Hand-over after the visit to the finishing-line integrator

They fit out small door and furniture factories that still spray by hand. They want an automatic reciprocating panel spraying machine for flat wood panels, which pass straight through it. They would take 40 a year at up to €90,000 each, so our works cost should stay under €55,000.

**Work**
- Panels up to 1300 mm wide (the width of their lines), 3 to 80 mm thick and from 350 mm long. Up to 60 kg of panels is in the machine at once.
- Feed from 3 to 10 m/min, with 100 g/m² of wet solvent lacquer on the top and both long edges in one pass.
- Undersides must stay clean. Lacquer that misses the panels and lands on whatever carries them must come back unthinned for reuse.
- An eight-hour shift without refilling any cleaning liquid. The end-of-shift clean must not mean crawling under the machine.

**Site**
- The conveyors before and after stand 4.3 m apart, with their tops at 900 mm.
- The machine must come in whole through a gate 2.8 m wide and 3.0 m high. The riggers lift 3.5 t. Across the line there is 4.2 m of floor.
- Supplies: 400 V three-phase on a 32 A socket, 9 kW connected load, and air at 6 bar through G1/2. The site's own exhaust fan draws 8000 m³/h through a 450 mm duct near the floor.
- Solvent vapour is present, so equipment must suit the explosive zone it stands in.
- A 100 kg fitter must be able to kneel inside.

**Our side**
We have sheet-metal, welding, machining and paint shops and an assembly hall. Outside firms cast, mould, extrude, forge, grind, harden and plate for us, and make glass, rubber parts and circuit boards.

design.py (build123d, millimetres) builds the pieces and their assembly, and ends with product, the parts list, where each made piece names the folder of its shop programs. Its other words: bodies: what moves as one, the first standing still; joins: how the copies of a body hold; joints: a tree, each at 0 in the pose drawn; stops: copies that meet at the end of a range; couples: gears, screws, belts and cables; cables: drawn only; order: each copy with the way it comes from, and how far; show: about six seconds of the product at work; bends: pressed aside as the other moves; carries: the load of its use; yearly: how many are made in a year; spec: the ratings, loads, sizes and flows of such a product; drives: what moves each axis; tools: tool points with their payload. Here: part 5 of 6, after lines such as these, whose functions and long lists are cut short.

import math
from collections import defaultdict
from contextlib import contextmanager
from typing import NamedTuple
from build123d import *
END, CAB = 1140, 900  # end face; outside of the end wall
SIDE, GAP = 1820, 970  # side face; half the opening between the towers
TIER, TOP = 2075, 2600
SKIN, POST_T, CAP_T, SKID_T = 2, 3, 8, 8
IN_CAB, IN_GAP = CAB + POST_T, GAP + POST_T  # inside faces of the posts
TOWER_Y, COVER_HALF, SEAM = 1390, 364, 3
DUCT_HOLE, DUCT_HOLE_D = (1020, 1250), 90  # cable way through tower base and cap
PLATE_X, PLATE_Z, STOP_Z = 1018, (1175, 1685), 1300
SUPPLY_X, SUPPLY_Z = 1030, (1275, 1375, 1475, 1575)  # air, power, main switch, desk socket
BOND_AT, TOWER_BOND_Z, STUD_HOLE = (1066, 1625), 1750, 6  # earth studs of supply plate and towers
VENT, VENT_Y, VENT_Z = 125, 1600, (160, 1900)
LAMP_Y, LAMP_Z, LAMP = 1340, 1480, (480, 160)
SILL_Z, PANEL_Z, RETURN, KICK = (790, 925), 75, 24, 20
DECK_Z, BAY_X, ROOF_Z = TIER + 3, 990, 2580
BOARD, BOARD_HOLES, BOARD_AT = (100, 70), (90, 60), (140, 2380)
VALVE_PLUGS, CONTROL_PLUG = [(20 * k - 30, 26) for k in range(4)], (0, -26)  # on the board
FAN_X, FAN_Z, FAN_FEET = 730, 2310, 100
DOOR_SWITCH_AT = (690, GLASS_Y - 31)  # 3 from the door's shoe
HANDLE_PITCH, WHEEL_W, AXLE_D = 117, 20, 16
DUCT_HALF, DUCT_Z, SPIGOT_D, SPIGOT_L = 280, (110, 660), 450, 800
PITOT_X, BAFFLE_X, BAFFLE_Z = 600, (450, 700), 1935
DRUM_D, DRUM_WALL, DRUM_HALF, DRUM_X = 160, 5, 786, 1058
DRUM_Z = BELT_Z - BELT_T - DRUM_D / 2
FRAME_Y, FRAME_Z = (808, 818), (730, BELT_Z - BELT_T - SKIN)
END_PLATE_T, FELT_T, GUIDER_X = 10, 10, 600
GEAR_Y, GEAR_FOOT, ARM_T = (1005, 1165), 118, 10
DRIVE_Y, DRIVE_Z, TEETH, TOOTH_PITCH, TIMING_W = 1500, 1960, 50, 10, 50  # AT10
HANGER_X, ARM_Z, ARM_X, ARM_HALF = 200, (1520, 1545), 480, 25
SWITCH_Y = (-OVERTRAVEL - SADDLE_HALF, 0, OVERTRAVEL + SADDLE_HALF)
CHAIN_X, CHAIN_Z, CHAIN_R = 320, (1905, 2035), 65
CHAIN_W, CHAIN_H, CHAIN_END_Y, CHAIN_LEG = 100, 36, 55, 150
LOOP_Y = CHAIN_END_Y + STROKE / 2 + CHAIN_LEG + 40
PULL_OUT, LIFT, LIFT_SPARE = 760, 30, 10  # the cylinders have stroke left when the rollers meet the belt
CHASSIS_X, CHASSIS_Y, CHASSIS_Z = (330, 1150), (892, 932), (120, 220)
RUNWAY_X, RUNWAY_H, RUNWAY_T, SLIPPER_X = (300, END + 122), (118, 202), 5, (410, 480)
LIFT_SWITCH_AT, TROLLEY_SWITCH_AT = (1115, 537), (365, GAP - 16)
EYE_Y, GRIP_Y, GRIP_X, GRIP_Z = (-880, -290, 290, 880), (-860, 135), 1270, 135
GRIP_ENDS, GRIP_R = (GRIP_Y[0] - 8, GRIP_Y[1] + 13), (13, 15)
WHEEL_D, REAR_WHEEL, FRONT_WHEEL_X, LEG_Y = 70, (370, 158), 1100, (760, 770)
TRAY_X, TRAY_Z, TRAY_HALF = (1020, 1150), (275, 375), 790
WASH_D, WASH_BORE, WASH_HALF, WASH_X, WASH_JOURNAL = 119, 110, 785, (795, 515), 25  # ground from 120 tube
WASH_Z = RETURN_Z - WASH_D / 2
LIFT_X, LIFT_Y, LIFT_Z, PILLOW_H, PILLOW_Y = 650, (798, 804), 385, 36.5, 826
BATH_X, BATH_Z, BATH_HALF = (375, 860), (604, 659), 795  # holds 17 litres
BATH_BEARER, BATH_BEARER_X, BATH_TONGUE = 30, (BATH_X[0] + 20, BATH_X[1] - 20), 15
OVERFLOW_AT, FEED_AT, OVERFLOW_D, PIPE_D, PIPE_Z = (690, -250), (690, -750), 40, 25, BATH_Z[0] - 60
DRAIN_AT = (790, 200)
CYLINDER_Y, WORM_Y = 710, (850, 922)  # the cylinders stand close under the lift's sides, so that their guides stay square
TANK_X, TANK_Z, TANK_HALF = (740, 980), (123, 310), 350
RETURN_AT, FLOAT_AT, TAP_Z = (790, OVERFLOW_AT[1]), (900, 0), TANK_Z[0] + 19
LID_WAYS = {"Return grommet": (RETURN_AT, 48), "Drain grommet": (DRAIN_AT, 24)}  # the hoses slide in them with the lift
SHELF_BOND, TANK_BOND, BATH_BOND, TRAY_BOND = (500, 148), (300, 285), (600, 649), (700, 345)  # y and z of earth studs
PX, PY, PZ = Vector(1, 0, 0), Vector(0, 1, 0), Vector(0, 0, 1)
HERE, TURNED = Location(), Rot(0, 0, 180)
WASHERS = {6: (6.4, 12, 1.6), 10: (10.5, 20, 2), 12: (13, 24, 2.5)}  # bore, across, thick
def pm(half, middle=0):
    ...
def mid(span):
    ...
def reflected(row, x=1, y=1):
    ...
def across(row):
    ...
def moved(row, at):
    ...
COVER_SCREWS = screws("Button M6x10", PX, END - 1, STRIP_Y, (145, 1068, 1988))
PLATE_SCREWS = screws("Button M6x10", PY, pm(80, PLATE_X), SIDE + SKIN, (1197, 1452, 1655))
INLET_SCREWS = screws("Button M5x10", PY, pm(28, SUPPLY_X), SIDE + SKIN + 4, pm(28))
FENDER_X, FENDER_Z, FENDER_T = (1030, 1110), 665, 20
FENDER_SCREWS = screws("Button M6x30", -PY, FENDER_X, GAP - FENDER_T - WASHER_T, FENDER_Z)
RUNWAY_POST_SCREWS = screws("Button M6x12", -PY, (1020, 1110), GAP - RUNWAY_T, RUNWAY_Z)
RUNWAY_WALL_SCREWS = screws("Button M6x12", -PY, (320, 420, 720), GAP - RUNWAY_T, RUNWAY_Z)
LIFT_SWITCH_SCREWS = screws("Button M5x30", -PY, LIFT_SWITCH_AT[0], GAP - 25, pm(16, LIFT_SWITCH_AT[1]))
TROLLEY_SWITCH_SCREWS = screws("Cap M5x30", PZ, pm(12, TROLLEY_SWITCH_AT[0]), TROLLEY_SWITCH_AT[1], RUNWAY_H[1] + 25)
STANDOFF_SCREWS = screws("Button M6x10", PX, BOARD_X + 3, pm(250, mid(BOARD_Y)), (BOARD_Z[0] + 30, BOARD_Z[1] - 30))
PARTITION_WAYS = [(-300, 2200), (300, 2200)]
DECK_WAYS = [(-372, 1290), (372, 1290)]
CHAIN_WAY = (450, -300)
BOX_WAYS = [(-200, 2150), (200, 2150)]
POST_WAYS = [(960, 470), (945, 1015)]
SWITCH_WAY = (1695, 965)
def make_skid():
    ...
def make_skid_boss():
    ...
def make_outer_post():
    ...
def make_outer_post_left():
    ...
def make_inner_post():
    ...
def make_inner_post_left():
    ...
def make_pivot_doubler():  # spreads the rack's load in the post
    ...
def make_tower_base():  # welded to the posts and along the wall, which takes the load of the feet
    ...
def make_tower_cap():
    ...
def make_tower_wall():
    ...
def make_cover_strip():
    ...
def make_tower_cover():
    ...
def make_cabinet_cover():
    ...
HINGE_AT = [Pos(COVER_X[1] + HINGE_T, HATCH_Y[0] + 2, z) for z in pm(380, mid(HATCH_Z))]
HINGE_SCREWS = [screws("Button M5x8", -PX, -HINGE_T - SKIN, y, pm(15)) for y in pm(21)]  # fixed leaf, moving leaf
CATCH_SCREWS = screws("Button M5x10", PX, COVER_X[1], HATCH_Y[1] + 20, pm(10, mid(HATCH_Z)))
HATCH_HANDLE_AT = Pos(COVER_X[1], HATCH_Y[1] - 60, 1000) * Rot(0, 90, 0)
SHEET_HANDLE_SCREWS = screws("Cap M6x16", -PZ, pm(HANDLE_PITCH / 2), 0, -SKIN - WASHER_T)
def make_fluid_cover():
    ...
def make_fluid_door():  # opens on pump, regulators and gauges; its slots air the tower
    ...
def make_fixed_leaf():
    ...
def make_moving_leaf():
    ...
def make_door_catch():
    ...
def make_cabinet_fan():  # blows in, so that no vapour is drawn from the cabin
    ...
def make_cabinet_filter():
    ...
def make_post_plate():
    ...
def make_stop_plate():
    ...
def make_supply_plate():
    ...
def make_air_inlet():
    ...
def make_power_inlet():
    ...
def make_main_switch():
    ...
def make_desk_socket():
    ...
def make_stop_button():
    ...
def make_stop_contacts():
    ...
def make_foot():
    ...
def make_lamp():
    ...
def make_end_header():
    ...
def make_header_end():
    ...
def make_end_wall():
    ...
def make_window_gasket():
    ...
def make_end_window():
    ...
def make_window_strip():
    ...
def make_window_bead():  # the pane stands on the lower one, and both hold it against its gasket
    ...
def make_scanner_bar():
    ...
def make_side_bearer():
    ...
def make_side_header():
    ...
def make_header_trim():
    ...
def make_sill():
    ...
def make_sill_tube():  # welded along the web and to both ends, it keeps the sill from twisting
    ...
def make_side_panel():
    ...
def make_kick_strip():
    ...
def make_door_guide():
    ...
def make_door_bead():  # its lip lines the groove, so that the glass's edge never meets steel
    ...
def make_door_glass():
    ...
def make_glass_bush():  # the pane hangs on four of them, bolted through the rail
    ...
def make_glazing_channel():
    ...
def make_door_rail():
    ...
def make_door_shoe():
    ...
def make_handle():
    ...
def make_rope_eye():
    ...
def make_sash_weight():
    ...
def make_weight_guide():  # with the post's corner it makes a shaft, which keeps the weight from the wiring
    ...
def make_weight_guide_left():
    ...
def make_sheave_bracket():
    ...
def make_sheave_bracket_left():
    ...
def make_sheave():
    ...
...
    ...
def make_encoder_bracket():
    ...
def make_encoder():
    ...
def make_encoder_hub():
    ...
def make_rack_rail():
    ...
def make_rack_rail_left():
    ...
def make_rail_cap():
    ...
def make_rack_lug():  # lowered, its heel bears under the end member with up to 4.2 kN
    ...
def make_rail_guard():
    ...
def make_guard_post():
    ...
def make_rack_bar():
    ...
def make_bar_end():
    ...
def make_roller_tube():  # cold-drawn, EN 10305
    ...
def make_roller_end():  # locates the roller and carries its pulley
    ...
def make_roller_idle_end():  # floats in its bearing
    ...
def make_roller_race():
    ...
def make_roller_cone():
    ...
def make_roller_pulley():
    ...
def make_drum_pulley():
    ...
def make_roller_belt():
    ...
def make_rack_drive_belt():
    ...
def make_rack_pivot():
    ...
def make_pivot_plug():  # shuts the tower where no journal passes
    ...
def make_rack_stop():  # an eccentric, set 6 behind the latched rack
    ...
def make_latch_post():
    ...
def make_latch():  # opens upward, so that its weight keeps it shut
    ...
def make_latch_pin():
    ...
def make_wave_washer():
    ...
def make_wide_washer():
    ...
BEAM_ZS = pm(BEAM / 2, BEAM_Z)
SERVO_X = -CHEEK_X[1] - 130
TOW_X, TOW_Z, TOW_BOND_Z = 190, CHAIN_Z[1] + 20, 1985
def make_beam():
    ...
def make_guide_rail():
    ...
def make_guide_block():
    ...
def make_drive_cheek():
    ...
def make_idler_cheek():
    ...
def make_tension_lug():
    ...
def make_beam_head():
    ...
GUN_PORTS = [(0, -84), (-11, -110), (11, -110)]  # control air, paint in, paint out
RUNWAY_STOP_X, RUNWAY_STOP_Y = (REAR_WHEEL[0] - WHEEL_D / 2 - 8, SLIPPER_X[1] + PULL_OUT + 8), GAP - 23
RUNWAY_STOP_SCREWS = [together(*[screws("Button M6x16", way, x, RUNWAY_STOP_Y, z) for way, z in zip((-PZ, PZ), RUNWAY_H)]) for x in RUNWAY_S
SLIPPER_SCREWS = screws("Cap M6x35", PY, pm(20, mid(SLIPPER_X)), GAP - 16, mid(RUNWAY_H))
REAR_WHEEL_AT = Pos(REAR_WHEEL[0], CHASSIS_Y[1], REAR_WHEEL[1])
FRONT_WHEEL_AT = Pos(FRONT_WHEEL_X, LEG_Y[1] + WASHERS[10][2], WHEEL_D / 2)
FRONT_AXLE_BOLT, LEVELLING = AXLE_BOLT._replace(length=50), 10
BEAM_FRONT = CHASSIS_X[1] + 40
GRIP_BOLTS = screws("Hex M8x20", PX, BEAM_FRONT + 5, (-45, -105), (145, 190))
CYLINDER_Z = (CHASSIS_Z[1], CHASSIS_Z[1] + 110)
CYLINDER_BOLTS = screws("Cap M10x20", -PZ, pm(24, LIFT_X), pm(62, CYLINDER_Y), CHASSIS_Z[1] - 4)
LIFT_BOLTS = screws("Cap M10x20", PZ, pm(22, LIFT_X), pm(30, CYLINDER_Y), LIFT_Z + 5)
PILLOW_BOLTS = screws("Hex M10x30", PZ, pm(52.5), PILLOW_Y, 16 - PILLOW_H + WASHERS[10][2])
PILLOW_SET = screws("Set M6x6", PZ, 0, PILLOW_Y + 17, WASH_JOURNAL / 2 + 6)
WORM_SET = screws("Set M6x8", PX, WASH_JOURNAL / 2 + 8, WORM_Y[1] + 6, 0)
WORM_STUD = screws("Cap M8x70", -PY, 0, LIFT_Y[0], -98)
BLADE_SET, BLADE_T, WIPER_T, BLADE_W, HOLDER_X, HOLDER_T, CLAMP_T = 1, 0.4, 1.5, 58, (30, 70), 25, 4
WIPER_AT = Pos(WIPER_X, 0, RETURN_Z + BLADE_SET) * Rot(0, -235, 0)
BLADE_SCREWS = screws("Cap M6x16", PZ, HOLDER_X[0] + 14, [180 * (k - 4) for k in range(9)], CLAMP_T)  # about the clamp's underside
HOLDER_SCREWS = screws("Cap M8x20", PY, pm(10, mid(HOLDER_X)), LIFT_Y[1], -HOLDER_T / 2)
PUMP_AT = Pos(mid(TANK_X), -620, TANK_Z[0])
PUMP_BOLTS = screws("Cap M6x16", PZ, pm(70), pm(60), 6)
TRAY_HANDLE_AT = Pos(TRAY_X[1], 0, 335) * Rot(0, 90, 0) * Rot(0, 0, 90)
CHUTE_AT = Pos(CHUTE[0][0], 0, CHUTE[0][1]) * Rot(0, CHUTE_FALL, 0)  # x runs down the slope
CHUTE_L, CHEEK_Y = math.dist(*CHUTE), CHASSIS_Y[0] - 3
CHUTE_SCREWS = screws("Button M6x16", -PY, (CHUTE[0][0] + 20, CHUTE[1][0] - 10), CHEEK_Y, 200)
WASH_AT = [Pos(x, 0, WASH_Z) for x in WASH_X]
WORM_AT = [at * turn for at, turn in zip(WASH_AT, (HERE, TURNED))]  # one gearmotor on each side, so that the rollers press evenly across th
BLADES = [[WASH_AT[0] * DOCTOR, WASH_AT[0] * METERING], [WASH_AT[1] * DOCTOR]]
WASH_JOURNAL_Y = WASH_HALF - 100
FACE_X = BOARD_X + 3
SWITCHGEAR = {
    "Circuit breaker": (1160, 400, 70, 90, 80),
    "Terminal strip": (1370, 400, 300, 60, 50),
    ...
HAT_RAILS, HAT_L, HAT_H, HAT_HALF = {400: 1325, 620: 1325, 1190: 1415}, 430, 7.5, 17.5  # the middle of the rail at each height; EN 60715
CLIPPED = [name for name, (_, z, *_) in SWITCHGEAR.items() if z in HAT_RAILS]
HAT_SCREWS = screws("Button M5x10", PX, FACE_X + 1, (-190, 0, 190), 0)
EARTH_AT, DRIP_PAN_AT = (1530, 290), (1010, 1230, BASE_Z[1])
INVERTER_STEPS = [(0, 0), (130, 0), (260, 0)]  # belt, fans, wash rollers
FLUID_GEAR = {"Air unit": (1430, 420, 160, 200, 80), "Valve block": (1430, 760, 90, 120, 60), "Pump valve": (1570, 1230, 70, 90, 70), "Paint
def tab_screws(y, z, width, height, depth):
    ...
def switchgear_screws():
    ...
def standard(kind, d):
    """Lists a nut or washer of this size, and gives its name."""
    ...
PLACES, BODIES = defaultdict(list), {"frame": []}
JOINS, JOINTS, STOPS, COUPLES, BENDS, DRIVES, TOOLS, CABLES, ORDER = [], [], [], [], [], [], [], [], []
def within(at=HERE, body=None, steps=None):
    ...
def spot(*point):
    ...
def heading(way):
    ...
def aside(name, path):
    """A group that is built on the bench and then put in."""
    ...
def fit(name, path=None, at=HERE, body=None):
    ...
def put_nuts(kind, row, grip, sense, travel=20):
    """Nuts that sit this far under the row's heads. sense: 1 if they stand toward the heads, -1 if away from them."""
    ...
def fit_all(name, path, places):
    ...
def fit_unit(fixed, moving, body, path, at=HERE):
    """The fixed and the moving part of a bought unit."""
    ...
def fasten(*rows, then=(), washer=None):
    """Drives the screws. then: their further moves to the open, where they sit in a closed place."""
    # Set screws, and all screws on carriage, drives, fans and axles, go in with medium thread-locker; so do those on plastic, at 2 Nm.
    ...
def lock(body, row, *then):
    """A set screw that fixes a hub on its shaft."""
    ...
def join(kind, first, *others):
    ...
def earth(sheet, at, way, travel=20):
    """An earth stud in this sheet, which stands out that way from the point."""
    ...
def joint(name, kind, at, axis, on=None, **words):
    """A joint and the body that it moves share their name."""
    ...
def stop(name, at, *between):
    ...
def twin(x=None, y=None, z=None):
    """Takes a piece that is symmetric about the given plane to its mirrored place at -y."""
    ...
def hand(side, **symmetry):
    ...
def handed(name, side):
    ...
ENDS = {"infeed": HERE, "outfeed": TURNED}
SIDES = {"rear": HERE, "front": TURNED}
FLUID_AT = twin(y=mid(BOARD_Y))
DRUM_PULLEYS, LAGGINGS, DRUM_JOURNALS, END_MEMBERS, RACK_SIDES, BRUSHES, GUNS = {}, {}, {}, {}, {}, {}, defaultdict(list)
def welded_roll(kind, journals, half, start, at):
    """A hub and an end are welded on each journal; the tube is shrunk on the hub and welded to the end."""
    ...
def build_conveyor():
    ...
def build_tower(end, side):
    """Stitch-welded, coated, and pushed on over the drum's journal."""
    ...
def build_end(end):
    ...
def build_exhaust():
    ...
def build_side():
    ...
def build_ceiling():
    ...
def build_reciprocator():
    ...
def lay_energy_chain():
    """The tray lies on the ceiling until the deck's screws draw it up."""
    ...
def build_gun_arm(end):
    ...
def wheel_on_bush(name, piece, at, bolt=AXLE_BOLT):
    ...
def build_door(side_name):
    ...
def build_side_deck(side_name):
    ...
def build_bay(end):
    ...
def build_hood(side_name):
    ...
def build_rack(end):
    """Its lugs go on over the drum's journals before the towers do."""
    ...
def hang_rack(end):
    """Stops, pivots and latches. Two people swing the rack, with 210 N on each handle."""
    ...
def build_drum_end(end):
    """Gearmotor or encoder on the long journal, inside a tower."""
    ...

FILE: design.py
def vessel(name, end_name, half):
    """A trough and its two ends."""
    shell = fit(name)
    join("weld", shell, *(ends := (fit(end_name, PY * 20, Pos(0, half, 0)), fit(end_name, -PY * 20, Pos(0, -half - SKIN, 0)))))
    return shell, ends


def fit_blade(name, at, path, scrapes):
    """A blade clamped on its holder, which is screwed between the lift's sides."""
    with aside(f"blade {len(PLACES['Blade holder']) + 1}", path), within(at):
        fit("Blade holder")
        BENDS.append([fit(name, PZ * 20), scrapes])
        with within(Pos(0, 0, BLADE_T if name == "Doctor blade" else WIPER_T)):
            fit("Blade clamp", PZ * 20)
            fasten(BLADE_SCREWS)
    fasten(moved(across(HOLDER_SCREWS), at))


def build_wash_group():
    with aside("lift frame", PZ * 400):
        bearer = fit("Lift bearer")
        ties = [fit("Bath bearer", PZ * 50, Pos(x, 0, 0)) for x in BATH_BEARER_X]
        plates = []
        for side in (1, -1):
            plates.append(fit("Lift side", PY * side * 50, hand(side, y=mid(LIFT_Y))))
            join("weld", plates[-1], bearer, *ties, fit("Bearing shelf", PY * side * 50, hand(side, z=WASH_Z - PILLOW_H - 5)))
        join("weld", fit("Splash plate", PX * 50), *plates)
    fasten(across(LIFT_BOLTS))
    with aside("solvent bath", PZ * 250):
        bath, _ = vessel("Bath", "Bath end", BATH_HALF - SKIN)
        join("weld", bath, fit("Stand pipe", PZ * 120, Pos(*OVERFLOW_AT, 0)), fit("Feed pipe", PZ * 120, Pos(*FEED_AT, 0)), fit("Drain cock", -PZ * 30, Pos(*DRAIN_AT, BATH_Z[0])))
        earth(bath, (BATH_X[0], *BATH_BOND), -PX)
    join("rests", bath, *ties)
    for k, at in enumerate(WASH_AT):
        name = f"wash roller {k + 1}"
        with within(at):
            joint(name, "hinge", (0, 0, 0), PY)
            with aside(f"{name} with bearings", PZ * 150):
                with within(body=name):
                    shell, journals = welded_roll("Wash", ("Wash journal",) * 2, WASH_HALF, WASH_JOURNAL_Y, HERE)
                for turn, way in ((HERE, PY), (TURNED, -PY)):
                    fit_unit("Pillow block", "Pillow insert", name, way * 160, turn)
                lock(name, across(PILLOW_SET))
                join("press", journals[k], fit("Wash key", PZ * 20, at.inverse() * WORM_AT[k], name))
            fasten(across(PILLOW_BOLTS), washer="Washer")
        for place, way in zip(BLADES[k], (PX, -PX)):
            fit_blade("Doctor blade", place, [way * 20, PZ * 150], shell)
        with within(WORM_AT[k]):
            unit = fit_unit("Wash gearmotor", "Wash gear output", name, PY * 120)
            lock(name, WORM_SET)
            DRIVES.append({"joint": name, "by": unit, "rated": 60, "peak": 90, "speed": 168})
            fit("Torque stud", [PX * 45, -PZ * 30, PY * 200], Pos(0, 0, WORM_STUD.spots[0][0].Z))
            fasten(WORM_STUD, then=[-PZ * 60, PX * 500 * (-1) ** (k + 1)])
    fit_blade("Wiper blade", WIPER_AT, PZ * 150, "Conveyor belt-1")


def build_trolley():
    rear_stops, stop_z = [], RUNWAY_H[0] + RUNWAY_T
    for side in (1, -1):
        fit(handed("Runway", side), -PY * side * 60)
        fasten(reflected(RUNWAY_POST_SCREWS, y=side), reflected(RUNWAY_WALL_SCREWS, y=side))
        rear_stops.append(fit("Runway stop", -PY * side * 50, Pos(RUNWAY_STOP_X[0], side * RUNWAY_STOP_Y, stop_z)))
        fit("Fender", -PY * side * 40, hand(side, z=FENDER_Z))
    fasten(across(RUNWAY_STOP_SCREWS[0]))
    fasten(across(FENDER_SCREWS), washer="Washer")
    fit("Safety switch", PZ * 40, Pos(TROLLEY_SWITCH_AT[0], -TROLLEY_SWITCH_AT[1], RUNWAY_H[1]))  # sees the chassis, 6 away
    fit("Lift switch", PY * 40, Plane((LIFT_SWITCH_AT[0], -GAP, LIFT_SWITCH_AT[1]), x_dir=PZ, z_dir=PY).location)
    fasten(reflected(TROLLEY_SWITCH_SCREWS, y=-1), reflected(LIFT_SWITCH_SCREWS, y=-1))
    with within(body="trolley"), aside("trolley", PX * 1000):
        front = fit("Chassis front")
        beams = [fit(handed("Chassis side", side), -PX * 50) for side in (1, -1)]
        join("weld", front, *beams)
        for side, beam in zip((1, -1), beams):
            join("weld", beam, fit("Axle boss", PY * side * 60, Pos(REAR_WHEEL[0], 0, REAR_WHEEL[1]) * hand(side, x=0)))
        for name in ("Chassis bearer", "Tank shelf"):
            join("weld", shelf := fit(name, PZ * 150), *beams)
        legs = [fit("Trolley leg", PZ * 300, hand(side, y=mid(LEG_Y))) for side in (1, -1)]
        join("weld", front, *legs)
        with aside("solvent tank", PZ * 250):
            tank, ends = vessel("Tank", "Tank end", TANK_HALF)
            for plate, way in zip(ends, (1, -1)):
                join("weld", plate, fit("Drain cock", PY * way * 30, Plane((mid(TANK_X), way * (TANK_HALF + SKIN), TAP_Z), x_dir=PX * way, z_dir=-PY * way).location))
            earth(tank, (TANK_X[1], *TANK_BOND), PX)
        join("rests", tank, shelf)
        earth(shelf, (TANK_X[1] + 10, *SHELF_BOND), PX)
        with aside("tank lid", PZ * 200):
            join("rests", lid := fit("Tank lid"), tank)
            join("snap", lid, *[fit(name, PZ * 20, Pos(*at, TANK_Z[1])) for name, (at, _) in LID_WAYS.items()])
            fit("Level switch", PZ * 160, Pos(*FLOAT_AT, TANK_Z[1] + SKIN))
            fit("Gland nut", -PZ * 160, Pos(*FLOAT_AT, TANK_Z[1] + POST_T))
        fit("Solvent pump", PZ * 200, PUMP_AT)
        fasten(moved(PUMP_BOLTS, PUMP_AT))
        with aside("chute", PZ * 100):
            chute = fit("Chute", None, CHUTE_AT)
            cheeks = [fit("Chute cheek", PY * side * 30, hand(side, y=CHEEK_Y + 1.5)) for side in (1, -1)]
            join("weld", chute, *cheeks, fit("Gutter", PZ * 60, CHUTE_AT * Pos(150, 330, 0) * Rot(0, 0, 6)))
        fasten(across(CHUTE_SCREWS), then=[PZ * 60, PX * 400])
        with aside("trolley grip", PX * 50):
            tube = fit("Grip tube", None, Pos(GRIP_X, 0, GRIP_Z))
            join("weld", tube, *[fit("Grip bracket", PY * way * 40, Pos(0, y, 0)) for y, way in zip(GRIP_Y, (-1, 1))])
            for y, way in zip(GRIP_ENDS, (-1, 1)):
                join("press", tube, fit("Tube plug", PY * way * 20, Pos(GRIP_X, y, GRIP_Z) * hand(way, x=0)))
        fasten(*[moved(reflected(GRIP_BOLTS, y=-1), Pos(0, y, 0)) for y in GRIP_Y])
        fit_all(standard("Nut", 12), PZ * 30, [Pos(BEAM_FRONT - 20, y, CHASSIS_Z[1]) for y in EYE_Y])
        fit_all("Eye screw", PZ * 190, [Pos(BEAM_FRONT - 20, y, CHASSIS_Z[1] + 30) for y in EYE_Y])
        wheels, slippers = [], []
        for k, side in enumerate((1, -1)):
            wheels.append(wheel_on_bush(f"rear wheel {k + 1}", "Trolley wheel", hand(side, x=REAR_WHEEL[0]) * REAR_WHEEL_AT))
            with within(hand(side, x=FRONT_WHEEL_X) * FRONT_WHEEL_AT):
                seat, leg, washer = WHEEL_W + 5, LEG_Y[1] - LEG_Y[0], WASHERS[10][2]
                put_nuts("Washer", FRONT_AXLE_BOLT, seat + washer, 1)
                wheel_on_bush(f"front wheel {k + 1}", "Trolley wheel", HERE, FRONT_AXLE_BOLT)
                put_nuts("Washer", FRONT_AXLE_BOLT, seat + washer + leg, -1)
                put_nuts("Nut", FRONT_AXLE_BOLT, seat + 2 * washer + leg, -1)
            slippers.append(fit("Slipper", PY * side * 30, hand(side, z=mid(RUNWAY_H))))
        fasten(across(SLIPPER_SCREWS), washer="Washer")
        cylinders = [fit_unit("Lift cylinder", "Lift ram", "lift", PZ * 200, hand(side, y=CYLINDER_Y)) for side in (1, -1)]
        fasten(across(CYLINDER_BOLTS), then=[-PZ * 100])
        joint("lift", "slide", (LIFT_X, 0, LIFT_Z), PZ, range=(-LIFT, 0))
        with within(body="lift"):
            build_wash_group()
        with aside("paint tray", [PZ * 32, PX * 250]):
            tray, _ = vessel("Paint tray", "Tray end", TRAY_HALF)
            earth(tray, (TRAY_X[0], *TRAY_BOND), -PX)
            with within(TRAY_HANDLE_AT):
                fit("Tray handle", PZ * 20)
                fasten(SHEET_HANDLE_SCREWS, washer="Nylon washer")  # they seal the holes
        join("rests", tray, *legs)
    front_stops = [fit("Runway stop", PX * 60, Pos(RUNWAY_STOP_X[1], side * RUNWAY_STOP_Y, stop_z)) for side in (1, -1)]
    fasten(across(RUNWAY_STOP_SCREWS[1]))
    joint("trolley", "slide", (REAR_WHEEL[0], 0, REAR_WHEEL[1]), PX, range=(0, PULL_OUT), after={"lift": -LIFT})
    stop("trolley", 0, wheels[0], rear_stops[0])
    stop("trolley", PULL_OUT, slippers[0], front_stops[0])
    stop("lift", -LIFT, *cylinders[0][::-1])
    stop("lift", 0, "Wash tube-1", "Conveyor belt-1")
    DRIVES.append({"joint": "lift", "by": cylinders[0], "rated": 3700, "peak": 3700, "speed": 30})


def fit_switchgear():
    plate = fit("Switchgear plate", PX * 300)
    fasten(STANDOFF_SCREWS)
    rails = {}
    for z, y in HAT_RAILS.items():
        with within(Pos(0, y, z)):
            rails[z] = fit("Hat rail", PX * 300)
            fasten(HAT_SCREWS)
    for name, (_, z, *_) in SWITCHGEAR.items():
        cases = fit_all(name, PX * 300, [Pos(0, *step) for step in (INVERTER_STEPS if name == "Inverter" else INVERTER_STEPS[:1])])
        if name in CLIPPED:
            join("snap", rails[z], *cases)
    fasten(switchgear_screws())
    earth(plate, (FACE_X, *EARTH_AT), PX, 300)


def fit_fluid_gear():
    with within(FLUID_AT):
        plate = fit("Fluid plate", [PX * 5, -PY * 85, PX * 165, PY * 85, PX * 100])  # round the drum's journal
        fasten(STANDOFF_SCREWS)
        for name, at in FLUID_GEAR.items():
            fit(name, PX * 300)
            fasten(tab_screws(*at))
        earth(plate, (FACE_X, *EARTH_AT), PX, 300)
        join("rests", fit("Drip pan", [PZ * 20, PX * 300], Pos(*DRIP_PAN_AT)), "Tower base-2")


def fit_fluid_cover():
    with within(twin(y=TOWER_Y)), aside("fluid cover", PX * 60):
        fit("Fluid cover")
        catch = fit("Door catch", -PX * 30)
        fasten(CATCH_SCREWS)
        with within(body="fluid door"):
            door = fit("Fluid door", PX * 40)
            with within(HATCH_HANDLE_AT):
                fit("Handle", PZ * 20)
                fasten(SHEET_HANDLE_SCREWS, washer="Washer")
        for at in HINGE_AT:
            with within(at):
                leaves = fit_unit("Fixed leaf", "Moving leaf", "fluid door", PX * 30)
                fasten(HINGE_SCREWS[0])
                with within(body="fluid door"):
                    fasten(HINGE_SCREWS[1])
        joint("fluid door", "hinge", HINGE_AT[0].position, -PZ, range=(0, 180), holds_by="hand")
    stop("fluid door", 0, door, catch)
    stop("fluid door", 180, *leaves[::-1])


def build_covers(end):
    if end == "outfeed":
        fit_all("Tower cover", PX * 30, [twin(y=TOWER_Y), HERE])
        fit("Post plate", PY * 30)
    else:
        fit_fluid_cover()
        with aside("cabinet cover", PX * 90):
            join("snap", fit("Cabinet cover"), *[fit(name, PX * 80, Pos(0, VENT_Y, z)) for name, z in zip(("Cabinet fan", "Cabinet filter"), VENT_Z)])
        with aside("supply", PY * 80):
            earth(fit("Supply plate"), (BOND_AT[0], SIDE, BOND_AT[1]), -PY)
            for name, z in zip(("Air inlet", "Power inlet", "Main switch", "Desk socket"), SUPPLY_Z):
                with within(Pos(0, 0, z)):
                    fit(name, PY * 60)
                    fasten(INLET_SCREWS)
    with within(twin(x=PLATE_X)):
        with aside(f"{end} stop button", PY * 80):
            fit("Stop plate")
            at = Pos(PLATE_X, SIDE + SKIN, STOP_Z)
            fit("Stop button", PY * 40, at)
            fit("Stop contacts", -PY * 40, at)
    fasten(across(COVER_SCREWS), across(PLATE_SCREWS))


def round_the_machine(places, work):
    for name, at in places.items():
        with within(at):
            work(name)


build_conveyor()
round_the_machine(ENDS, build_rack)
round_the_machine(ENDS, lambda end: [build_tower(end, side) for side in (1, -1)])
build_exhaust()
round_the_machine(ENDS, build_end)
round_the_machine(SIDES, lambda _: build_side())
build_ceiling()
build_reciprocator()
lay_energy_chain()
round_the_machine(ENDS, build_gun_arm)
round_the_machine(SIDES, build_door)
round_the_machine(SIDES, build_side_deck)
round_the_machine(ENDS, build_bay)
round_the_machine(SIDES, build_hood)
round_the_machine(ENDS, hang_rack)
fit_switchgear()
fit_fluid_gear()
round_the_machine(ENDS, build_drum_end)
with within(ENDS["outfeed"]):
    build_trolley()
round_the_machine(ENDS, build_covers)


# ---------------------------------------------------------------- cables and hoses
POWER, SIGNAL, AIR, PAINT, SOLVENT = "black rubber", "#8a8d90 plastic", "#2a6fd0 plastic", "#e8e8e2 plastic", "#77746e rubber"
EARTH = "#9bc42a plastic"
LANE_X, FLOOR_LANE_Z, BAY_LANE_Z = 1110, 15, PARTITION_WAYS[0][1]  # behind the covers, under the cabin, in the upper tier
TAKEN = defaultdict(int)


def on(body, *corners, at=HERE):
    """Corners of a cable's run that go with this body, in the frame that at places."""
    return [(body, (at * Pos(corner)).position) for corner in corners]


def fixed(*corners, at=HERE):
    return on("frame", *corners, at=at)


def cable(d, finish, *runs, bend=4.5):
    """Straight from corner to corner, and round each at a radius of bend diameters where there is room."""
    corners = [corner for run in runs for corner in run]
    legs = [b - a for (_, a), (_, b) in zip(corners, corners[1:])]
    room = [leg.length / (1 + (0 < k < len(legs) - 1)) for k, leg in enumerate(legs)]
    points = [(*corners[0], legs[0])]
    for k, (body, corner) in enumerate(corners[1:-1]):
        reach = min(bend * d * math.tan(math.radians(legs[k].get_angle(legs[k + 1])) / 2), *room[k : k + 2])
        points += [(body, corner + way * reach * leg.normalized(), leg) for way, leg in zip((-1, 1), legs[k : k + 2])]
    points.append((*corners[-1], legs[-1]))
    points = [p for p, following in zip(points, points[1:]) if (following[1] - p[1]).length > 2] + points[-1:]
    CABLES.append({"d": d, "finish": finish, "through": [[body, spot(p), heading(leg.normalized())] for body, p, leg in points]})


def seat(hole, pitch=13):
    """The next free place in a cable way, from its middle outward."""
    places = sorted(((pitch * i, pitch * j) for i in range(-3, 4) for j in range(-3, 4)), key=lambda p: math.hypot(*p))
    TAKEN[hole] += 1
    return places[TAKEN[hole] - 1]


def terminal(name, row, step=0):
    """From the next free terminal of a device's upper (1) or lower (-1) row out to the lane."""
    y, z, width, height, depth = (SWITCHGEAR | FLUID_GEAR)[name]
    TAKEN[name, row, step] += 1
    y += INVERTER_STEPS[step][0] + 15 * (TAKEN[name, row, step] - (width // 15 + 1) / 2)
    z += row * (height / 2 - 7)
    return fixed((FACE_X + depth - 15, y, z), (LANE_X + 2 * (len(CABLES) % 5), y, z), at=FLUID_AT if name in FLUID_GEAR else HERE)


def duct(tower, start, level):
    """From a corner behind a tower's cover through its base or cap to this level; tower: the signs of its x and y."""
    (u, v), up = seat((tower, level)), level > TIER
    x, y = tower[0] * DUCT_HOLE[0] + u, tower[1] * DUCT_HOLE[1] + v
    lane = start[-1][1]
    return start + fixed((lane.X, lane.Y, 1700 if up else 280), (x, y, 1950 if up else 130), (x, y, level))


def under_floor(start, tower, end):
    """From an infeed tower down and under the cabin to another tower. Both runs are given from their outer ends."""
    down, rise = duct((1, 1 if start[0][1].Y > 0 else -1), start, FLOOR_LANE_Z), duct(tower, end, FLOOR_LANE_Z)
    a, b = down[-1][1], rise[-1][1]
    if a.Y * b.Y < 0:
        TAKEN["crossing"] += 1
        x = CAB - 60 - 12 * TAKEN["crossing"]
        down += fixed((x, a.Y, a.Z), (x, b.Y, a.Z))
    return down + rise[::-1]

def overhead(start, end, depth):
    """From an infeed tower up, and through the partition into the fan bay of that end, as far as y = depth."""
    side, way = 1 if start[0][1].Y > 0 else -1, 1 if end == "infeed" else -1
    run, (u, v) = duct((1, side), start, BAY_LANE_Z), seat((side, end))
    x = way * PARTITION_WAYS[1][0] + u
    return run + fixed((x, run[-1][1].Y, BAY_LANE_Z + v), (x, side * depth, BAY_LANE_Z + v))


def link(d, finish, start, end):
    cable(d, finish, start, end[::-1])


def wire_switchgear():
    inlet, switch = [fixed((SUPPLY_X, SIDE + SKIN - 45, z), (SUPPLY_X, SIDE - 150, z)) for z in (SUPPLY_Z[1], SUPPLY_Z[2] - 10)]
    link(13, POWER, inlet, switch)
    feed = fixed((SUPPLY_X, SIDE + SKIN - 45, SUPPLY_Z[2] + 10), (SUPPLY_X, SIDE - 200, SUPPLY_Z[2] + 10), (LANE_X, SIDE - 300, 1300))
    link(13, POWER, feed, terminal("Circuit breaker", 1))
    for d, finish, start, end in [
        (10, POWER, ("Circuit breaker", -1), ("Terminal strip", -1)),
        (10, POWER, ("Terminal strip", 1), ("Contactor", -1)),
        (6, POWER, ("Terminal strip", 1), ("Power supply", -1)),
        (10, POWER, ("Contactor", 1), ("Branch breakers", 1)),
        (8, POWER, ("Branch breakers", -1), ("Servo drive", -1)),
        *[(8, POWER, ("Branch breakers", -1), ("Inverter", -1, k)) for k in range(len(INVERTER_STEPS))],
        *[(8, POWER, ("Inverter", 1, k), ("Motor protectors", -1)) for k in (1, 2)],
        (6, POWER, ("Servo drive", 1), ("Brake resistor", -1)),
        *[(5, SIGNAL, ("Power supply", 1), to) for to in (("Controller", 1), ("Safety relay", 1), ("Terminal strip", 1))],
        *[(5, SIGNAL, ("Safety relay", 1), to) for to in (("Contactor", 1), ("Servo drive", -1))],
        *[(5, SIGNAL, ("Controller", 1), to) for to in (("Servo drive", -1), *[("Inverter", -1, k) for k in range(len(INVERTER_STEPS))])],
    ]:
        link(d, finish, terminal(*start), terminal(*end))
    link(10, SIGNAL, fixed((SUPPLY_X, SIDE + SKIN - 45, SUPPLY_Z[3]), (SUPPLY_X, SIDE - 170, SUPPLY_Z[3]), (LANE_X, SIDE - 270, 1350)), terminal("Controller", 1))
    incoming, bond = [fixed((SUPPLY_X + 12, SIDE + SKIN - 45, z), (SUPPLY_X + 12, SIDE - 110, z)) for z in pm(10, SUPPLY_Z[1])[::-1]]
    link(5, EARTH, incoming + fixed((LANE_X, SIDE - 250, SUPPLY_Z[1])), terminal("Terminal strip", -1))
    link(4, EARTH, bond, fixed(*[(BOND_AT[0], SIDE - depth, BOND_AT[1]) for depth in (14, 110)]))
    link(4, EARTH, terminal("Terminal strip", -1), fixed((FACE_X + 14, *EARTH_AT), (LANE_X, *EARTH_AT)))


def wire_cabin():
    """Lamps, stop buttons, guard switches, scanner and belt drive."""

    def field(d, finish, start, end):
        tower = tuple(1 if v > 0 else -1 for v in tuple(end[-1][1])[:2])
        link(d, finish, start, end) if tower == (1, 1) else cable(d, finish, under_floor(start, tower, end))

    for at in ENDS.values():
        for y in pm(LAMP_Y):
            field(6, SIGNAL, terminal("Terminal strip", -1), fixed((IN_CAB + SKIN + 40, y, LAMP_Z), (LANE_X, y, LAMP_Z), at=at))
            field(4, EARTH, terminal("Terminal strip", -1), fixed((IN_CAB + SKIN + 14, y, TOWER_BOND_Z), (LANE_X, y, TOWER_BOND_Z), at=at))
        y = 120 - SIDE
        field(5, SIGNAL, terminal("Terminal strip", -1), fixed((PLATE_X, 48 - SIDE, STOP_Z), (PLATE_X, y, STOP_Z), (LANE_X, y, STOP_Z), at=at))
        (x, y), z = DOOR_SWITCH_AT, SILL_Z[1] + 13
        field(5, SIGNAL, terminal("Terminal strip", -1), fixed((x + 24, y, z), (x + 70, y, z), (820, *SWITCH_WAY), (LANE_X, *SWITCH_WAY), at=at))
    link(5, SIGNAL, terminal("Safety relay", -1), terminal("Terminal strip", 1))
    link(4, SIGNAL, terminal("Terminal strip", 1), fixed((LANE_X, VENT_Y + 40, VENT_Z[0] + VENT / 2), (LANE_X, VENT_Y + 40, 480)))
    field(5, SIGNAL, terminal("Safety relay", -1), terminal("Draught switch", 1))
    for (u, v), x in zip(((-11, 8), (11, -6)), pm(8, DUCT_HALF + PITOT_X)):
        nipple = fixed((x, 100 - GAP, mid(DUCT_Z)), (x, -SPIGOT_D / 2 - 20, mid(DUCT_Z)))
        cable(6, PAINT, terminal("Draught switch", -1), fixed((LANE_X, -1500, POST_WAYS[0][1] + 90), (LANE_X, -1200, POST_WAYS[0][1] + v)), out_through_post(u, v, mid(DUCT_Z))[:2], nipple)
    field(5, SIGNAL, terminal("Controller", -1), terminal("Pump valve", -1))
    (x, z), (u, v), w = POST_WAYS[0], TROLLEY_SWITCH_AT, RUNWAY_H[1] + 13
    field(5, SIGNAL, terminal("Terminal strip", -1), fixed((u + 24, -v, w), (x, -v, w), (x, -v, z), (x, -DUCT_HOLE[1], z), at=TURNED))
    x, z = LIFT_SWITCH_AT
    field(5, SIGNAL, terminal("Controller", -1), fixed((x, -GAP - 10, z), (x, -DUCT_HOLE[1], z), at=TURNED))
    x, z = POST_WAYS[1]
    field(6, SIGNAL, terminal("Controller", 1), fixed((x - 20, 720, z), (x - 20, 780, z), (x, 840, z), (x, GAP + 70, z), (LANE_X, GAP + 70, z)))
    y = -mid(GEAR_Y)
    field(6, SIGNAL, terminal("Controller", -1), fixed((DRUM_X, y, DRUM_Z + 50), (DRUM_X, y, DRUM_Z + 130), (LANE_X, y - 100, DRUM_Z + 130)))
    field(11, POWER, terminal("Inverter", -1), fixed((DRUM_X - 43, y - 130, DRUM_Z + 250), (DRUM_X - 43, y - 200, DRUM_Z + 250), at=TURNED))
    field(5, SIGNAL, terminal("Controller", -1), terminal("Valve block", -1))
    y, z, _, _, depth = FLUID_GEAR["Air unit"]
    field(5, SIGNAL, terminal("Safety relay", -1), fixed((FACE_X + depth, y - 15, z), (LANE_X, y - 15, z), at=FLUID_AT))


def wire_upper_tier():
    """Servo, carriage switches, fans and valve boards."""
    y = DECK_WAYS[0][1]
    for d, x in ((11, SERVO_X - 160), (8, SERVO_X - 203)):
        cable(d, "#e07b1a plastic" if d > 8 else "#3c8a4a plastic", duct((1, 1), terminal("Servo drive", 1), BAY_LANE_Z), fixed((x, y, BAY_LANE_Z), (x, y, DRIVE_Z), (x, DRIVE_Y - 90, DRIVE_Z)))
    x, z = DECK_WAYS[1][0], BEAM_ZS[1] + 6
    cable(5, SIGNAL, duct((1, 1), terminal("Controller", 1), BAY_LANE_Z), fixed((x, y, BAY_LANE_Z), (x, y, TIER - 10), (150, y, TIER - 10), (45, y, z), (45, SWITCH_Y[2] + 15, z)))
    for near, far in zip(SWITCH_Y, SWITCH_Y[1:]):
        cable(5, SIGNAL, fixed((45, near + 15, z), (45, far - 15, z)))
    for (end, at), side in zip(ENDS.items(), (1, -1)):
        x, z = FAN_X + 20, FAN_Z + 118
        cable(10, POWER, overhead(terminal("Motor protectors", 1), end, 500), fixed((400, 380, z), (x, 380, z), (x, 305, z), at=at))
        y, z = side * BOX_WAYS[1][0], BOX_WAYS[1][1]
        board = fixed(*[(BAY_X + u, BOARD_AT[0] + CONTROL_PLUG[0], BOARD_AT[1] + CONTROL_PLUG[1]) for u in (50, 11.6)], at=at)
        cable(7, SIGNAL, overhead(terminal("Controller", 1), end, 560), fixed((930, side * 560, TIER + 20), (930, y, z), (BAY_X + 50, y, z), (BAY_X + 50, 100, z + 60), at=at), board)
        for k, (u, v) in enumerate(VALVE_PLUGS):
            pad = (BOARD_AT[0] + u, BOARD_AT[1] + v)
            x, y = BAY_X + 45, 28 * k - 142
            cable(4, SIGNAL, fixed((BAY_X + 11.6, *pad), (x, *pad), (x, pad[0], pad[1] + 40 + 6 * k), (x, y, pad[1] + 40 + 6 * k), (x, y, 2310), at=at))


def air_outlet():
    """From the next port of the air unit."""
    y, z, width, _, _ = FLUID_GEAR["Air unit"]
    TAKEN["air"] += 1
    return fixed((FACE_X + 16 * TAKEN["air"] - 6, y + width / 2, z), (FACE_X + 16 * TAKEN["air"] - 6, y + width / 2 + 60, z), (LANE_X, y + width / 2 + 110, z), at=FLUID_AT)


def pipe_fluid_gear():
    y, z, width, _, _ = FLUID_GEAR["Air unit"]
    inlet = fixed((SUPPLY_X, SIDE + SKIN - 45, SUPPLY_Z[0]), (SUPPLY_X, SIDE - 130, SUPPLY_Z[0]), (LANE_X, SIDE - 200, SUPPLY_Z[0] - 100))
    cable(12, AIR, under_floor(inlet, (1, -1), fixed((FACE_X + 50, y - width / 2, z), (FACE_X + 50, y - width / 2 - 60, z), (LANE_X, y - width / 2 - 60, z), at=FLUID_AT)))
    link(8, AIR, air_outlet(), terminal("Valve block", -1))
    y, z, width, height, depth = FLUID_GEAR["Paint pump"]
    x, foot = FACE_X + depth - width / 2, z - height / 2 + 30
    link(10, AIR, air_outlet(), terminal("Pump valve", -1))
    link(10, AIR, terminal("Pump valve", 1), fixed((FACE_X + depth, y, z + 200), (LANE_X + 5, y, z + 200), at=FLUID_AT))
    stud_top = (FACE_X + 14, *EARTH_AT), (LANE_X - 20, *EARTH_AT)
    link(4, EARTH, fixed((IN_CAB + SKIN + 14, -LAMP_Y, TOWER_BOND_Z), (LANE_X - 20, -LAMP_Y, TOWER_BOND_Z)), fixed(*stud_top, at=FLUID_AT))
    cable(4, EARTH, fixed(*stud_top, (LANE_X - 20, y, z + 55), (FACE_X + depth - 20, y, z + 55), at=FLUID_AT))
    v, w, _, _, reach = FLUID_GEAR["Return valve"]
    link(4, AIR, terminal("Pump valve", 1), fixed((FACE_X + reach - 20, v, w - 23), (LANE_X, v, w - 23), at=FLUID_AT))
    v, w = FLUID_GEAR["Paint regulator"][:2]
    cable(10, PAINT, fixed((x, y + 25, z - 120), (x, y + 105, z - 120), (FACE_X + 22, y + 105, w), (FACE_X + 22, v - 50, w), at=FLUID_AT))
    # Suction and return hang beside the tower, where the user sets down the paint pail.
    cable(16, PAINT, fixed((x, y, foot), (x, y, foot - 55), (x + 70, y + 110, foot - 55), (x + 70, y + 380, foot - 55), at=FLUID_AT), out_through_post(-5, -5, 60))
    v, w = FLUID_GEAR["Return valve"][:2]
    cable(8, PAINT, fixed((FACE_X + 22, v - 50, w), (FACE_X + 22, v - 75, w), (FACE_X + 22, v - 75, 530), (FACE_X + 22, v + 100, 530), at=FLUID_AT), out_through_post(10, 4, 300))
    y, z = FRAME_Y[0] - 10, RUN_Z - GUIDER_HALF
    cable(6, AIR, air_outlet(), out_through_post(-2, 12, z - 30), fixed((GUIDER_X + 20, -y, z - 30), (GUIDER_X + 20, -y, z)))
    cable(6, AIR, fixed(*[(GUIDER_X - 20, side * y, z - drop) for side, drop in ((-1, 0), (-1, 30), (1, 30), (1, 0))]))


def out_through_post(u, v, level):
    """From the paint tower into the opening under the belt, and on to this level."""
    x, z = POST_WAYS[0][0] + u, POST_WAYS[0][1] + v
    return fixed((x, -GAP - 70, z), (x, 100 - GAP, z), (x, 100 - GAP, level))


def energy_chain(x):
    """From the tray round the chain's bend to the tow arm."""
    corners = [Vector(0, CHAIN_R / math.cos(math.pi / 8)).rotate(Axis.X, angle) for angle in (-67.5, -22.5, 22.5, 67.5)]
    return on("chain bend", *corners, at=Pos(x, LOOP_Y, mid(CHAIN_Z)))


def through_chain(lane, y):
    """From the fan bay down and through the chain, as far as this y on the carriage."""
    (u, v), x = seat("chain", 11), CHAIN_X + 7 * lane - 38.5
    run = fixed((CHAIN_WAY[0] + u, CHAIN_WAY[1] + v, BAY_LANE_Z), (CHAIN_WAY[0] + u, CHAIN_WAY[1] + v, CHAIN_Z[0]), (x, CHAIN_WAY[1] + v, CHAIN_Z[0]))
    return run + energy_chain(x) + on("carriage", (x, y, CHAIN_Z[1]))


def to_gun(lane, end):
    """Through the chain, over the beam if need be, and down beside a hanger to a gun's port."""
    y, z = -85 - 7 * lane, ARM_Z[1] + 130
    hanger = math.copysign(HANGER_X, end[0][1].X)
    over = [(hanger, y, CHAIN_Z[1])] if hanger > 0 else [(160, y, TIER - 17), (hanger, y, TIER - 17)]
    past_rod = [(end[-1][1].X, y, z - 20)] if end[-1][1].Y > 0 else []
    return through_chain(lane, y) + on("carriage", *over, (hanger, y, z), *past_rod) + end[::-1]


def port(gun, which, reach=70):
    """Out of a gun's port and up beside the arm."""
    _, body, at = gun
    u, z = GUN_PORTS[which]
    run = on(body, (u, 38, z), (u, 38 + reach, z), at=at)
    return run + on("carriage", (run[1][1].X, run[1][1].Y, ARM_Z[1] + 60 - 15 * which))


def pipe_guns():
    for x in pm(CHAIN_W / 2 - 3, CHAIN_X):  # the side bands of the energy chain's straight runs, which grow and shrink
        for body, z in zip(("frame", "carriage"), CHAIN_Z):
            cable(6, "black plastic", on(body, (x, CHAIN_END_Y + 25, z)), on("chain bend", (x, LOOP_Y - CHAIN_LEG, z)))
    lug = on("carriage", (TOW_X + 14, CHAIN_END_Y, TOW_BOND_Z), (TOW_X + 50, CHAIN_END_Y, TOW_BOND_Z), (TOW_X + 50, -30, TOW_BOND_Z))
    cable(4, EARTH, overhead(terminal("Terminal strip", 1), "infeed", 500), through_chain(10, -30), lug[::-1])
    v, w = FLUID_GEAR["Paint regulator"][:2]
    row = [sorted(GUNS[end])[k] for end in ENDS for k in (3, 1, 0, 2)]
    feed = fixed((FACE_X + 22, v + 50, w), (FACE_X + 22, v + 110, w), (LANE_X, v + 110, w), at=FLUID_AT)
    v, w = FLUID_GEAR["Return valve"][:2]
    back = fixed((FACE_X + 22, v + 50, w), (FACE_X + 22, v + 90, w), (LANE_X, v + 90, w), at=FLUID_AT)
    cable(8, PAINT, overhead(feed, "infeed", 500), to_gun(0, port(row[0], 1)))
    cable(8, PAINT, overhead(back, "infeed", 500), to_gun(11, port(row[-1], 2)))
    for a, b in zip(row, row[1:]):
        over = on("carriage", *[(x, 100, z) for x, z in ((HANGER_X, ARM_Z[1] + 130), (HANGER_X, TIER - 17), (-HANGER_X, TIER - 17), (-HANGER_X, ARM_Z[1] + 130))])
        cable(8, PAINT, port(a, 2), over if a[1][0] != b[1][0] else [], port(b, 1)[::-1])
    for (end, at), side in zip(ENDS.items(), (-1, 1)):
        y, z = side * BOX_WAYS[1][0], BOX_WAYS[1][1]
        cable(8, AIR, overhead(air_outlet(), end, 560), fixed((930, side * 560, TIER + 20), (930, y, z), (BAY_X + 30, y, z), (BAY_X + 15, -100, z), (BAY_X + 15, -100, 2215), at=at))
        for k, gun in enumerate(sorted(GUNS[end])):
            u, v, w = 28 * k - 142, y + 9 * (k % 2 * 2 - 1), z + 9 * (k // 2 * 2 - 1)
            valve = fixed((BAY_X + 55, u, 2220), (BAY_X + 55, u, w + 25), (BAY_X + 55, v, w), (900, v, w), at=at)
            to_deck = fixed((900, side * 520 + 6 * k, TIER + 20), (400, side * 520 + 6 * k, BAY_LANE_Z), at=at)
            cable(4, AIR, valve, to_deck, to_gun(2 + k + 4 * (end == "outfeed"), port(gun, 0, 50)))


def pipe_trolley():
    """Leads hang in a loop beside the chassis, long enough for it to be drawn out."""
    (x, z), clamp_x, low = POST_WAYS[0], POST_WAYS[0][0] - PULL_OUT / 2, CHASSIS_Z[1] + 30
    cylinder, lift_z = LIFT_X, mid(CYLINDER_Z)
    lane_x, lane_y = LIFT_X + 65, CYLINDER_Y + 120  # beside the cylinders
    to_motors = [], on("trolley", *[(lane_x, y, low + 15) for y in (lane_y, -mid(WORM_Y))])
    ends = [(8, POWER, terminal("Motor protectors", 1), way + on("lift", *[(-45, mid(WORM_Y), -drop) for drop in (355, 285)], at=at)) for way, at in zip(to_motors, WORM_AT)]
    ends += [(6, AIR, terminal("Valve block", 1), on("trolley", (cylinder + 12 * way, lane_y, lift_z + 30 * way), (cylinder + 12 * way, CYLINDER_Y + 81, lift_z + 30 * way))) for way in (-1, 1)]
    ends += [(6, AIR, terminal("Valve block", 1), on("trolley", (lane_x, lane_y, low), (lane_x, -620, low), (mid(TANK_X) - 35, -620, low)))]
    ends += [(5, SIGNAL, terminal("Controller", -1), on("trolley", (lane_x, lane_y, TANK_Z[1] + 35), (FLOAT_AT[0] - 60, 500, TANK_Z[1] + 60), (*FLOAT_AT, TANK_Z[1] + 60), (*FLOAT_AT, TANK_Z[1] + SKIN + 20)))]
    hub = (TANK_X[1] + 50, *SHELF_BOND), (TANK_X[1] + 24, *SHELF_BOND)
    ends += [(4, EARTH, terminal("Terminal strip", -1), on("trolley", (lane_x, lane_y - 10, low - 10), (TANK_X[1] + 15, CYLINDER_Y, low), *hub))]
    for body, x_from, way, at, by in (
        ("trolley", TANK_X[1], 1, TANK_BOND, [(TANK_X[1] + 30, 400, low - 20)]),
        ("trolley", TRAY_X[0], -1, TRAY_BOND, [(TANK_X[1] + 10, 600, low)]),
        ("lift", BATH_X[0], -1, BATH_BOND, [(TANK_X[1], 450, low), (BATH_X[0] - 30, 450, low)]),
    ):
        cable(4, EARTH, on("trolley", *hub[::-1], *by, at=TURNED), on(body, (x_from + way * 30, *at), (x_from + way * 14, *at), at=TURNED))
    for k, (d, finish, start, run) in enumerate(ends):
        (u, v), y = seat("trolley", 9), GAP - 14
        high = z + v + 3  # the leads lie high in the grommet, as they bend down behind it
        way = fixed((x + u, y, low + 9 * k), (x + u, y, high), (x + u, DUCT_HOLE[1] - 100, high), at=TURNED)
        run = on("trolley", (clamp_x, y, low + 9 * k), (clamp_x, mid(WORM_Y) - 10, low + 9 * k)) + run
        cable(d, finish, under_floor(start, (-1, -1), way), [(body, (TURNED * Pos(p)).position) for body, p in run])
    for way in (-1, 1):
        cable(6, AIR, on("trolley", *[(cylinder + 12 * way, y, lift_z + 30 * way) for y in pm(CYLINDER_Y - 81)], at=TURNED))
    x = mid(TANK_X)
    cable(16, SOLVENT, on("trolley", (x, -TANK_HALF - SKIN - 75, TAP_Z), (x, -495, TANK_Z[0] + 24), at=TURNED))
    cable(12, SOLVENT, on("trolley", (x, -690, TANK_Z[0] + 152), (x, FEED_AT[1], TANK_Z[0] + 152), at=TURNED), on("lift", (x - 50, FEED_AT[1], PIPE_Z - 57), (*FEED_AT, PIPE_Z - 57), (*FEED_AT, PIPE_Z), at=TURNED))
    cable(OVERFLOW_D, SOLVENT, on("lift", (*OVERFLOW_AT, PIPE_Z), (*OVERFLOW_AT, PIPE_Z - 55), (*RETURN_AT, TANK_Z[1] + 60), (*RETURN_AT, TANK_Z[1] - 40), at=TURNED))
    cable(16, SOLVENT, on("lift", (*DRAIN_AT, BATH_Z[0] - 75), (*DRAIN_AT, TANK_Z[1] - 40), at=TURNED))
    cable(32, SOLVENT, on("trolley", (1075, 320, 445), (1115, 500, 365), (1100, 750, 420), (1075, 880, 480), at=TURNED), bend=12)
    cable(24, SOLVENT, on("trolley", (1125, 590, 360), (1130, 700, 395), (1115, 880, 430), at=TURNED), bend=12)


for lay in (wire_switchgear, wire_cabin, wire_upper_tier, pipe_fluid_gear, pipe_guns, pipe_trolley):
    lay()


def copies(name, piece):
    return [at * piece for at in PLACES[name]]


if __name__ == "__main__":
    assembly = Compound(children=[
        *copies("Skid", make_skid()),  # Skid
        *copies("Skid boss", make_skid_boss()),  # Skid boss
        *copies("Outer post", make_outer_post()),  # Outer post
        *copies("Outer post left", make_outer_post_left()),  # Outer post left
        *copies("Inner post", make_inner_post()),  # Inner post
        *copies("Inner post left", make_inner_post_left()),  # Inner post left
        *copies("Pivot doubler", make_pivot_doubler()),  # Pivot doubler
        *copies("Tower base", make_tower_base()),  # Tower base
        *copies("Tower cap", make_tower_cap()),  # Tower cap
        *copies("Tower wall", make_tower_wall()),  # Tower wall
        *copies("Cover strip", make_cover_strip()),  # Cover strip
        *copies("Tower cover", make_tower_cover()),  # Tower cover
        *copies("Cabinet cover", make_cabinet_cover()),  # Cabinet cover
        *copies("Fluid cover", make_fluid_cover()),  # Fluid cover
        *copies("Fluid door", make_fluid_door()),  # Fluid door
        *copies("Fixed leaf", make_fixed_leaf()),  # Fixed leaf
        *copies("Moving leaf", make_moving_leaf()),  # Moving leaf
        *copies("Door catch", make_door_catch()),  # Door catch
        *copies("Cabinet fan", make_cabinet_fan()),  # Cabinet fan
        *copies("Cabinet filter", make_cabinet_filter()),  # Cabinet filter
        *copies("Post plate", make_post_plate()),  # Post plate
        *copies("Stop plate", make_stop_plate()),  # Stop plate
        *copies("Supply plate", make_supply_plate()),  # Supply plate
        *copies("Air inlet", make_air_inlet()),  # Air inlet
        *copies("Power inlet", make_power_inlet()),  # Power inlet
        *copies("Main switch", make_main_switch()),  # Main switch
        *copies("Desk socket", make_desk_socket()),  # Desk socket
        *copies("Stop button", make_stop_button()),  # Stop button
        *copies("Stop contacts", make_stop_contacts()),  # Stop contacts
        *copies("Foot", make_foot()),  # Foot
        *copies("Lamp", make_lamp()),  # Lamp
        *copies("End header", make_end_header()),  # End header
        *copies("Header end", make_header_end()),  # Header end
        *copies("End wall", make_end_wall()),  # End wall
        *copies("Window gasket", make_window_gasket()),  # Window gasket
        *copies("End window", make_end_window()),  # End window
        *copies("Window strip", make_window_strip()),  # Window strip
        *copies("Window bead", make_window_bead()),  # Window bead
        *copies("Scanner bar", make_scanner_bar()),  # Scanner bar
        *copies("Side bearer", make_side_bearer()),  # Side bearer
        *copies("Side header", make_side_header()),  # Side header
        *copies("Header trim", make_header_trim()),  # Header trim
        *copies("Sill", make_sill()),  # Sill
        *copies("Sill tube", make_sill_tube()),  # Sill tube
        *copies("Side panel", make_side_panel()),  # Side panel
        *copies("Kick strip", make_kick_strip()),  # Kick strip
        *copies("Door guide", make_door_guide()),  # Door guide
        *copies("Door bead", make_door_bead()),  # Door bead
        *copies("Door glass", make_door_glass()),  # Door glass
        *copies("Glass bush", make_glass_bush()),  # Glass bush
        *copies("Glazing channel", make_glazing_channel()),  # Glazing channel
        *copies("Door rail", make_door_rail()),  # Door rail
        *copies("Door shoe", make_door_shoe()),  # Door shoe
        *copies("Handle", make_handle()),  # Handle
        *copies("Rope eye", make_rope_eye()),  # Rope eye
        *copies("Sash weight", make_sash_weight()),  # Sash weight
        *copies("Weight guide", make_weight_guide()),  # Weight guide
        *copies("Weight guide left", make_weight_guide_left()),  # Weight guide left
        *copies("Sheave bracket", make_sheave_bracket()),  # Sheave bracket
        *copies("Sheave bracket left", make_sheave_bracket_left()),  # Sheave bracket left
        *copies("Sheave", make_sheave()),  # Sheave
        *copies("Axle bush", make_axle_bush()),  # Axle bush
        *copies("Safety switch", make_safety_switch()),  # Safety switch
        *copies("Lift switch", make_lift_switch()),  # Lift switch
        *copies("Top corner", make_top_corner()),  # Top corner
        *copies("Hinge pin", make_hinge_pin()),  # Hinge pin
        *copies("Top side", make_top_side()),  # Top side
        *copies("Hood cleat", make_hood_cleat()),  # Hood cleat
        *copies("Side roof", make_side_roof()),  # Side roof
        *copies("Side deck", make_side_deck()),  # Side deck
        *copies("Fan deck", make_fan_deck()),  # Fan deck
        *copies("Deck bearer", make_deck_bearer()),  # Deck bearer
        *copies("Bay wall", make_bay_wall()),  # Bay wall
        *copies("Intake gasket", make_intake_gasket()),  # Intake gasket
        *copies("Bay roof", make_bay_roof()),  # Bay roof
        *copies("Valve box", make_valve_box()),  # Valve box
        *copies("Box lid", make_box_lid()),  # Box lid
        *copies("Box post", make_box_post()),  # Box post
        *copies("Lid knob", make_lid_knob()),  # Lid knob
        *copies("Valve island", make_valve_island()),  # Valve island
        *copies("Valve board", make_valve_board()),  # Valve board
        *copies("Board standoff", make_board_standoff()),  # Board standoff
        *copies("Fan motor", make_fan_motor()),  # Fan motor
        *copies("Fan scroll", make_fan_scroll()),  # Fan scroll
        *copies("Fan wheel", make_fan_wheel()),  # Fan wheel
        *copies("Fan pedestal", make_fan_pedestal()),  # Fan pedestal
        *copies("Fan baffle", make_fan_baffle()),  # Fan baffle
        *copies("Ceiling rail", make_ceiling_rail()),  # Ceiling rail
        *copies("Ceiling seal", make_ceiling_seal()),  # Ceiling seal
        *copies("Ceiling panel", make_ceiling_panel()),  # Ceiling panel
        *copies("Ceiling mat", make_ceiling_mat()),  # Ceiling mat
        *copies("Slot brush", make_slot_brush()),  # Slot brush
        *copies("Exhaust wall", make_exhaust_wall()),  # Exhaust wall
        *copies("Wall tube", make_wall_tube()),  # Wall tube
        *copies("Exhaust floor", make_exhaust_floor()),  # Exhaust floor
        *copies("Duct half", make_duct_half()),  # Duct half
        *copies("Duct outlet", make_duct_outlet()),  # Duct outlet
        *copies("Exhaust spigot", make_exhaust_spigot()),  # Exhaust spigot
        *copies("Cable cover", make_cable_cover()),  # Cable cover
        *copies("Filter basket", make_filter_basket()),  # Filter basket
        *copies("Exhaust mat", make_exhaust_mat()),  # Exhaust mat
        *copies("Grating", make_grating()),  # Grating
        *copies("Conveyor side", make_conveyor_side()),  # Conveyor side
        *copies("Bed member", make_bed_member()),  # Bed member
        *copies("Backing bar", make_backing_bar()),  # Backing bar
        *copies("Backing felt", make_backing_felt()),  # Backing felt
        *copies("Belt guider", make_belt_guider()),  # Belt guider
        *copies("Guider roller", make_guider_roller()),  # Guider roller
        *copies("End member", make_end_member()),  # End member
        *copies("Member end", make_member_end()),  # Member end
        *copies("Take up lug", make_take_up_lug()),  # Take up lug
        *copies("Slider bed", make_slider_bed()),  # Slider bed
        *copies("Nut bar", make_nut_bar()),  # Nut bar
        *copies("Drum tube", make_drum_tube()),  # Drum tube
        *copies("Drum lagging", make_drum_lagging()),  # Drum lagging
        *copies("Drum hub", make_drum_hub()),  # Drum hub
        *copies("Drum end", make_drum_end()),  # Drum end
        *copies("Short journal", make_short_journal()),  # Short journal
        *copies("Long journal", make_long_journal()),  # Long journal
        *copies("Drum key", make_drum_key()),  # Drum key
        *copies("Flange housing", make_flange_housing()),  # Flange housing
        *copies("Flange insert", make_flange_insert()),  # Flange insert
        *copies("Conveyor belt", make_conveyor_belt()),  # Conveyor belt
        *copies("Belt gearmotor", make_belt_gearmotor()),  # Belt gearmotor
        *copies("Belt gear output", make_belt_gear_output()),  # Belt gear output
        *copies("Torque arm", make_torque_arm()),  # Torque arm
        *copies("Torque anchor", make_torque_anchor()),  # Torque anchor
        *copies("Torque plate", make_torque_plate()),  # Torque plate
        *copies("Torque bush", make_torque_bush()),  # Torque bush
        *copies("Torque sleeve", make_torque_sleeve()),  # Torque sleeve
        *copies("Encoder bracket", make_encoder_bracket()),  # Encoder bracket
        *copies("Encoder", make_encoder()),  # Encoder
        *copies("Encoder hub", make_encoder_hub()),  # Encoder hub
        *copies("Rack rail", make_rack_rail()),  # Rack rail
        *copies("Rack rail left", make_rack_rail_left()),  # Rack rail left
        *copies("Rail cap", make_rail_cap()),  # Rail cap
        *copies("Rack lug", make_rack_lug()),  # Rack lug
        *copies("Rail guard", make_rail_guard()),  # Rail guard
        *copies("Guard post", make_guard_post()),  # Guard post
        *copies("Rack bar", make_rack_bar()),  # Rack bar
        *copies("Bar end", make_bar_end()),  # Bar end
        *copies("Roller tube", make_roller_tube()),  # Roller tube
        *copies("Roller end", make_roller_end()),  # Roller end
        *copies("Roller idle end", make_roller_idle_end()),  # Roller idle end
        *copies("Roller race", make_roller_race()),  # Roller race
        *copies("Roller cone", make_roller_cone()),  # Roller cone
        *copies("Roller pulley", make_roller_pulley()),  # Roller pulley
        *copies("Drum pulley", make_drum_pulley()),  # Drum pulley
        *copies("Roller belt", make_roller_belt()),  # Roller belt
        *copies("Rack drive belt", make_rack_drive_belt()),  # Rack drive belt
        *copies("Rack pivot", make_rack_pivot()),  # Rack pivot
        *copies("Pivot plug", make_pivot_plug()),  # Pivot plug
        *copies("Rack stop", make_rack_stop()),  # Rack stop
        *copies("Latch post", make_latch_post()),  # Latch post
        *copies("Latch", make_latch()),  # Latch
        *copies("Latch pin", make_latch_pin()),  # Latch pin
        *copies("Wave washer", make_wave_washer()),  # Wave washer
        *copies("Wide washer", make_wide_washer()),  # Wide washer
        *copies("Beam", make_beam()),  # Beam
        *copies("Guide rail", make_guide_rail()),  # Guide rail
        *copies("Guide block", make_guide_block()),  # Guide block
        *copies("Drive cheek", make_drive_cheek()),  # Drive cheek
        *copies("Idler cheek", make_idler_cheek()),  # Idler cheek
        *copies("Tension lug", make_tension_lug()),  # Tension lug
        *copies("Beam head", make_beam_head()),  # Beam head
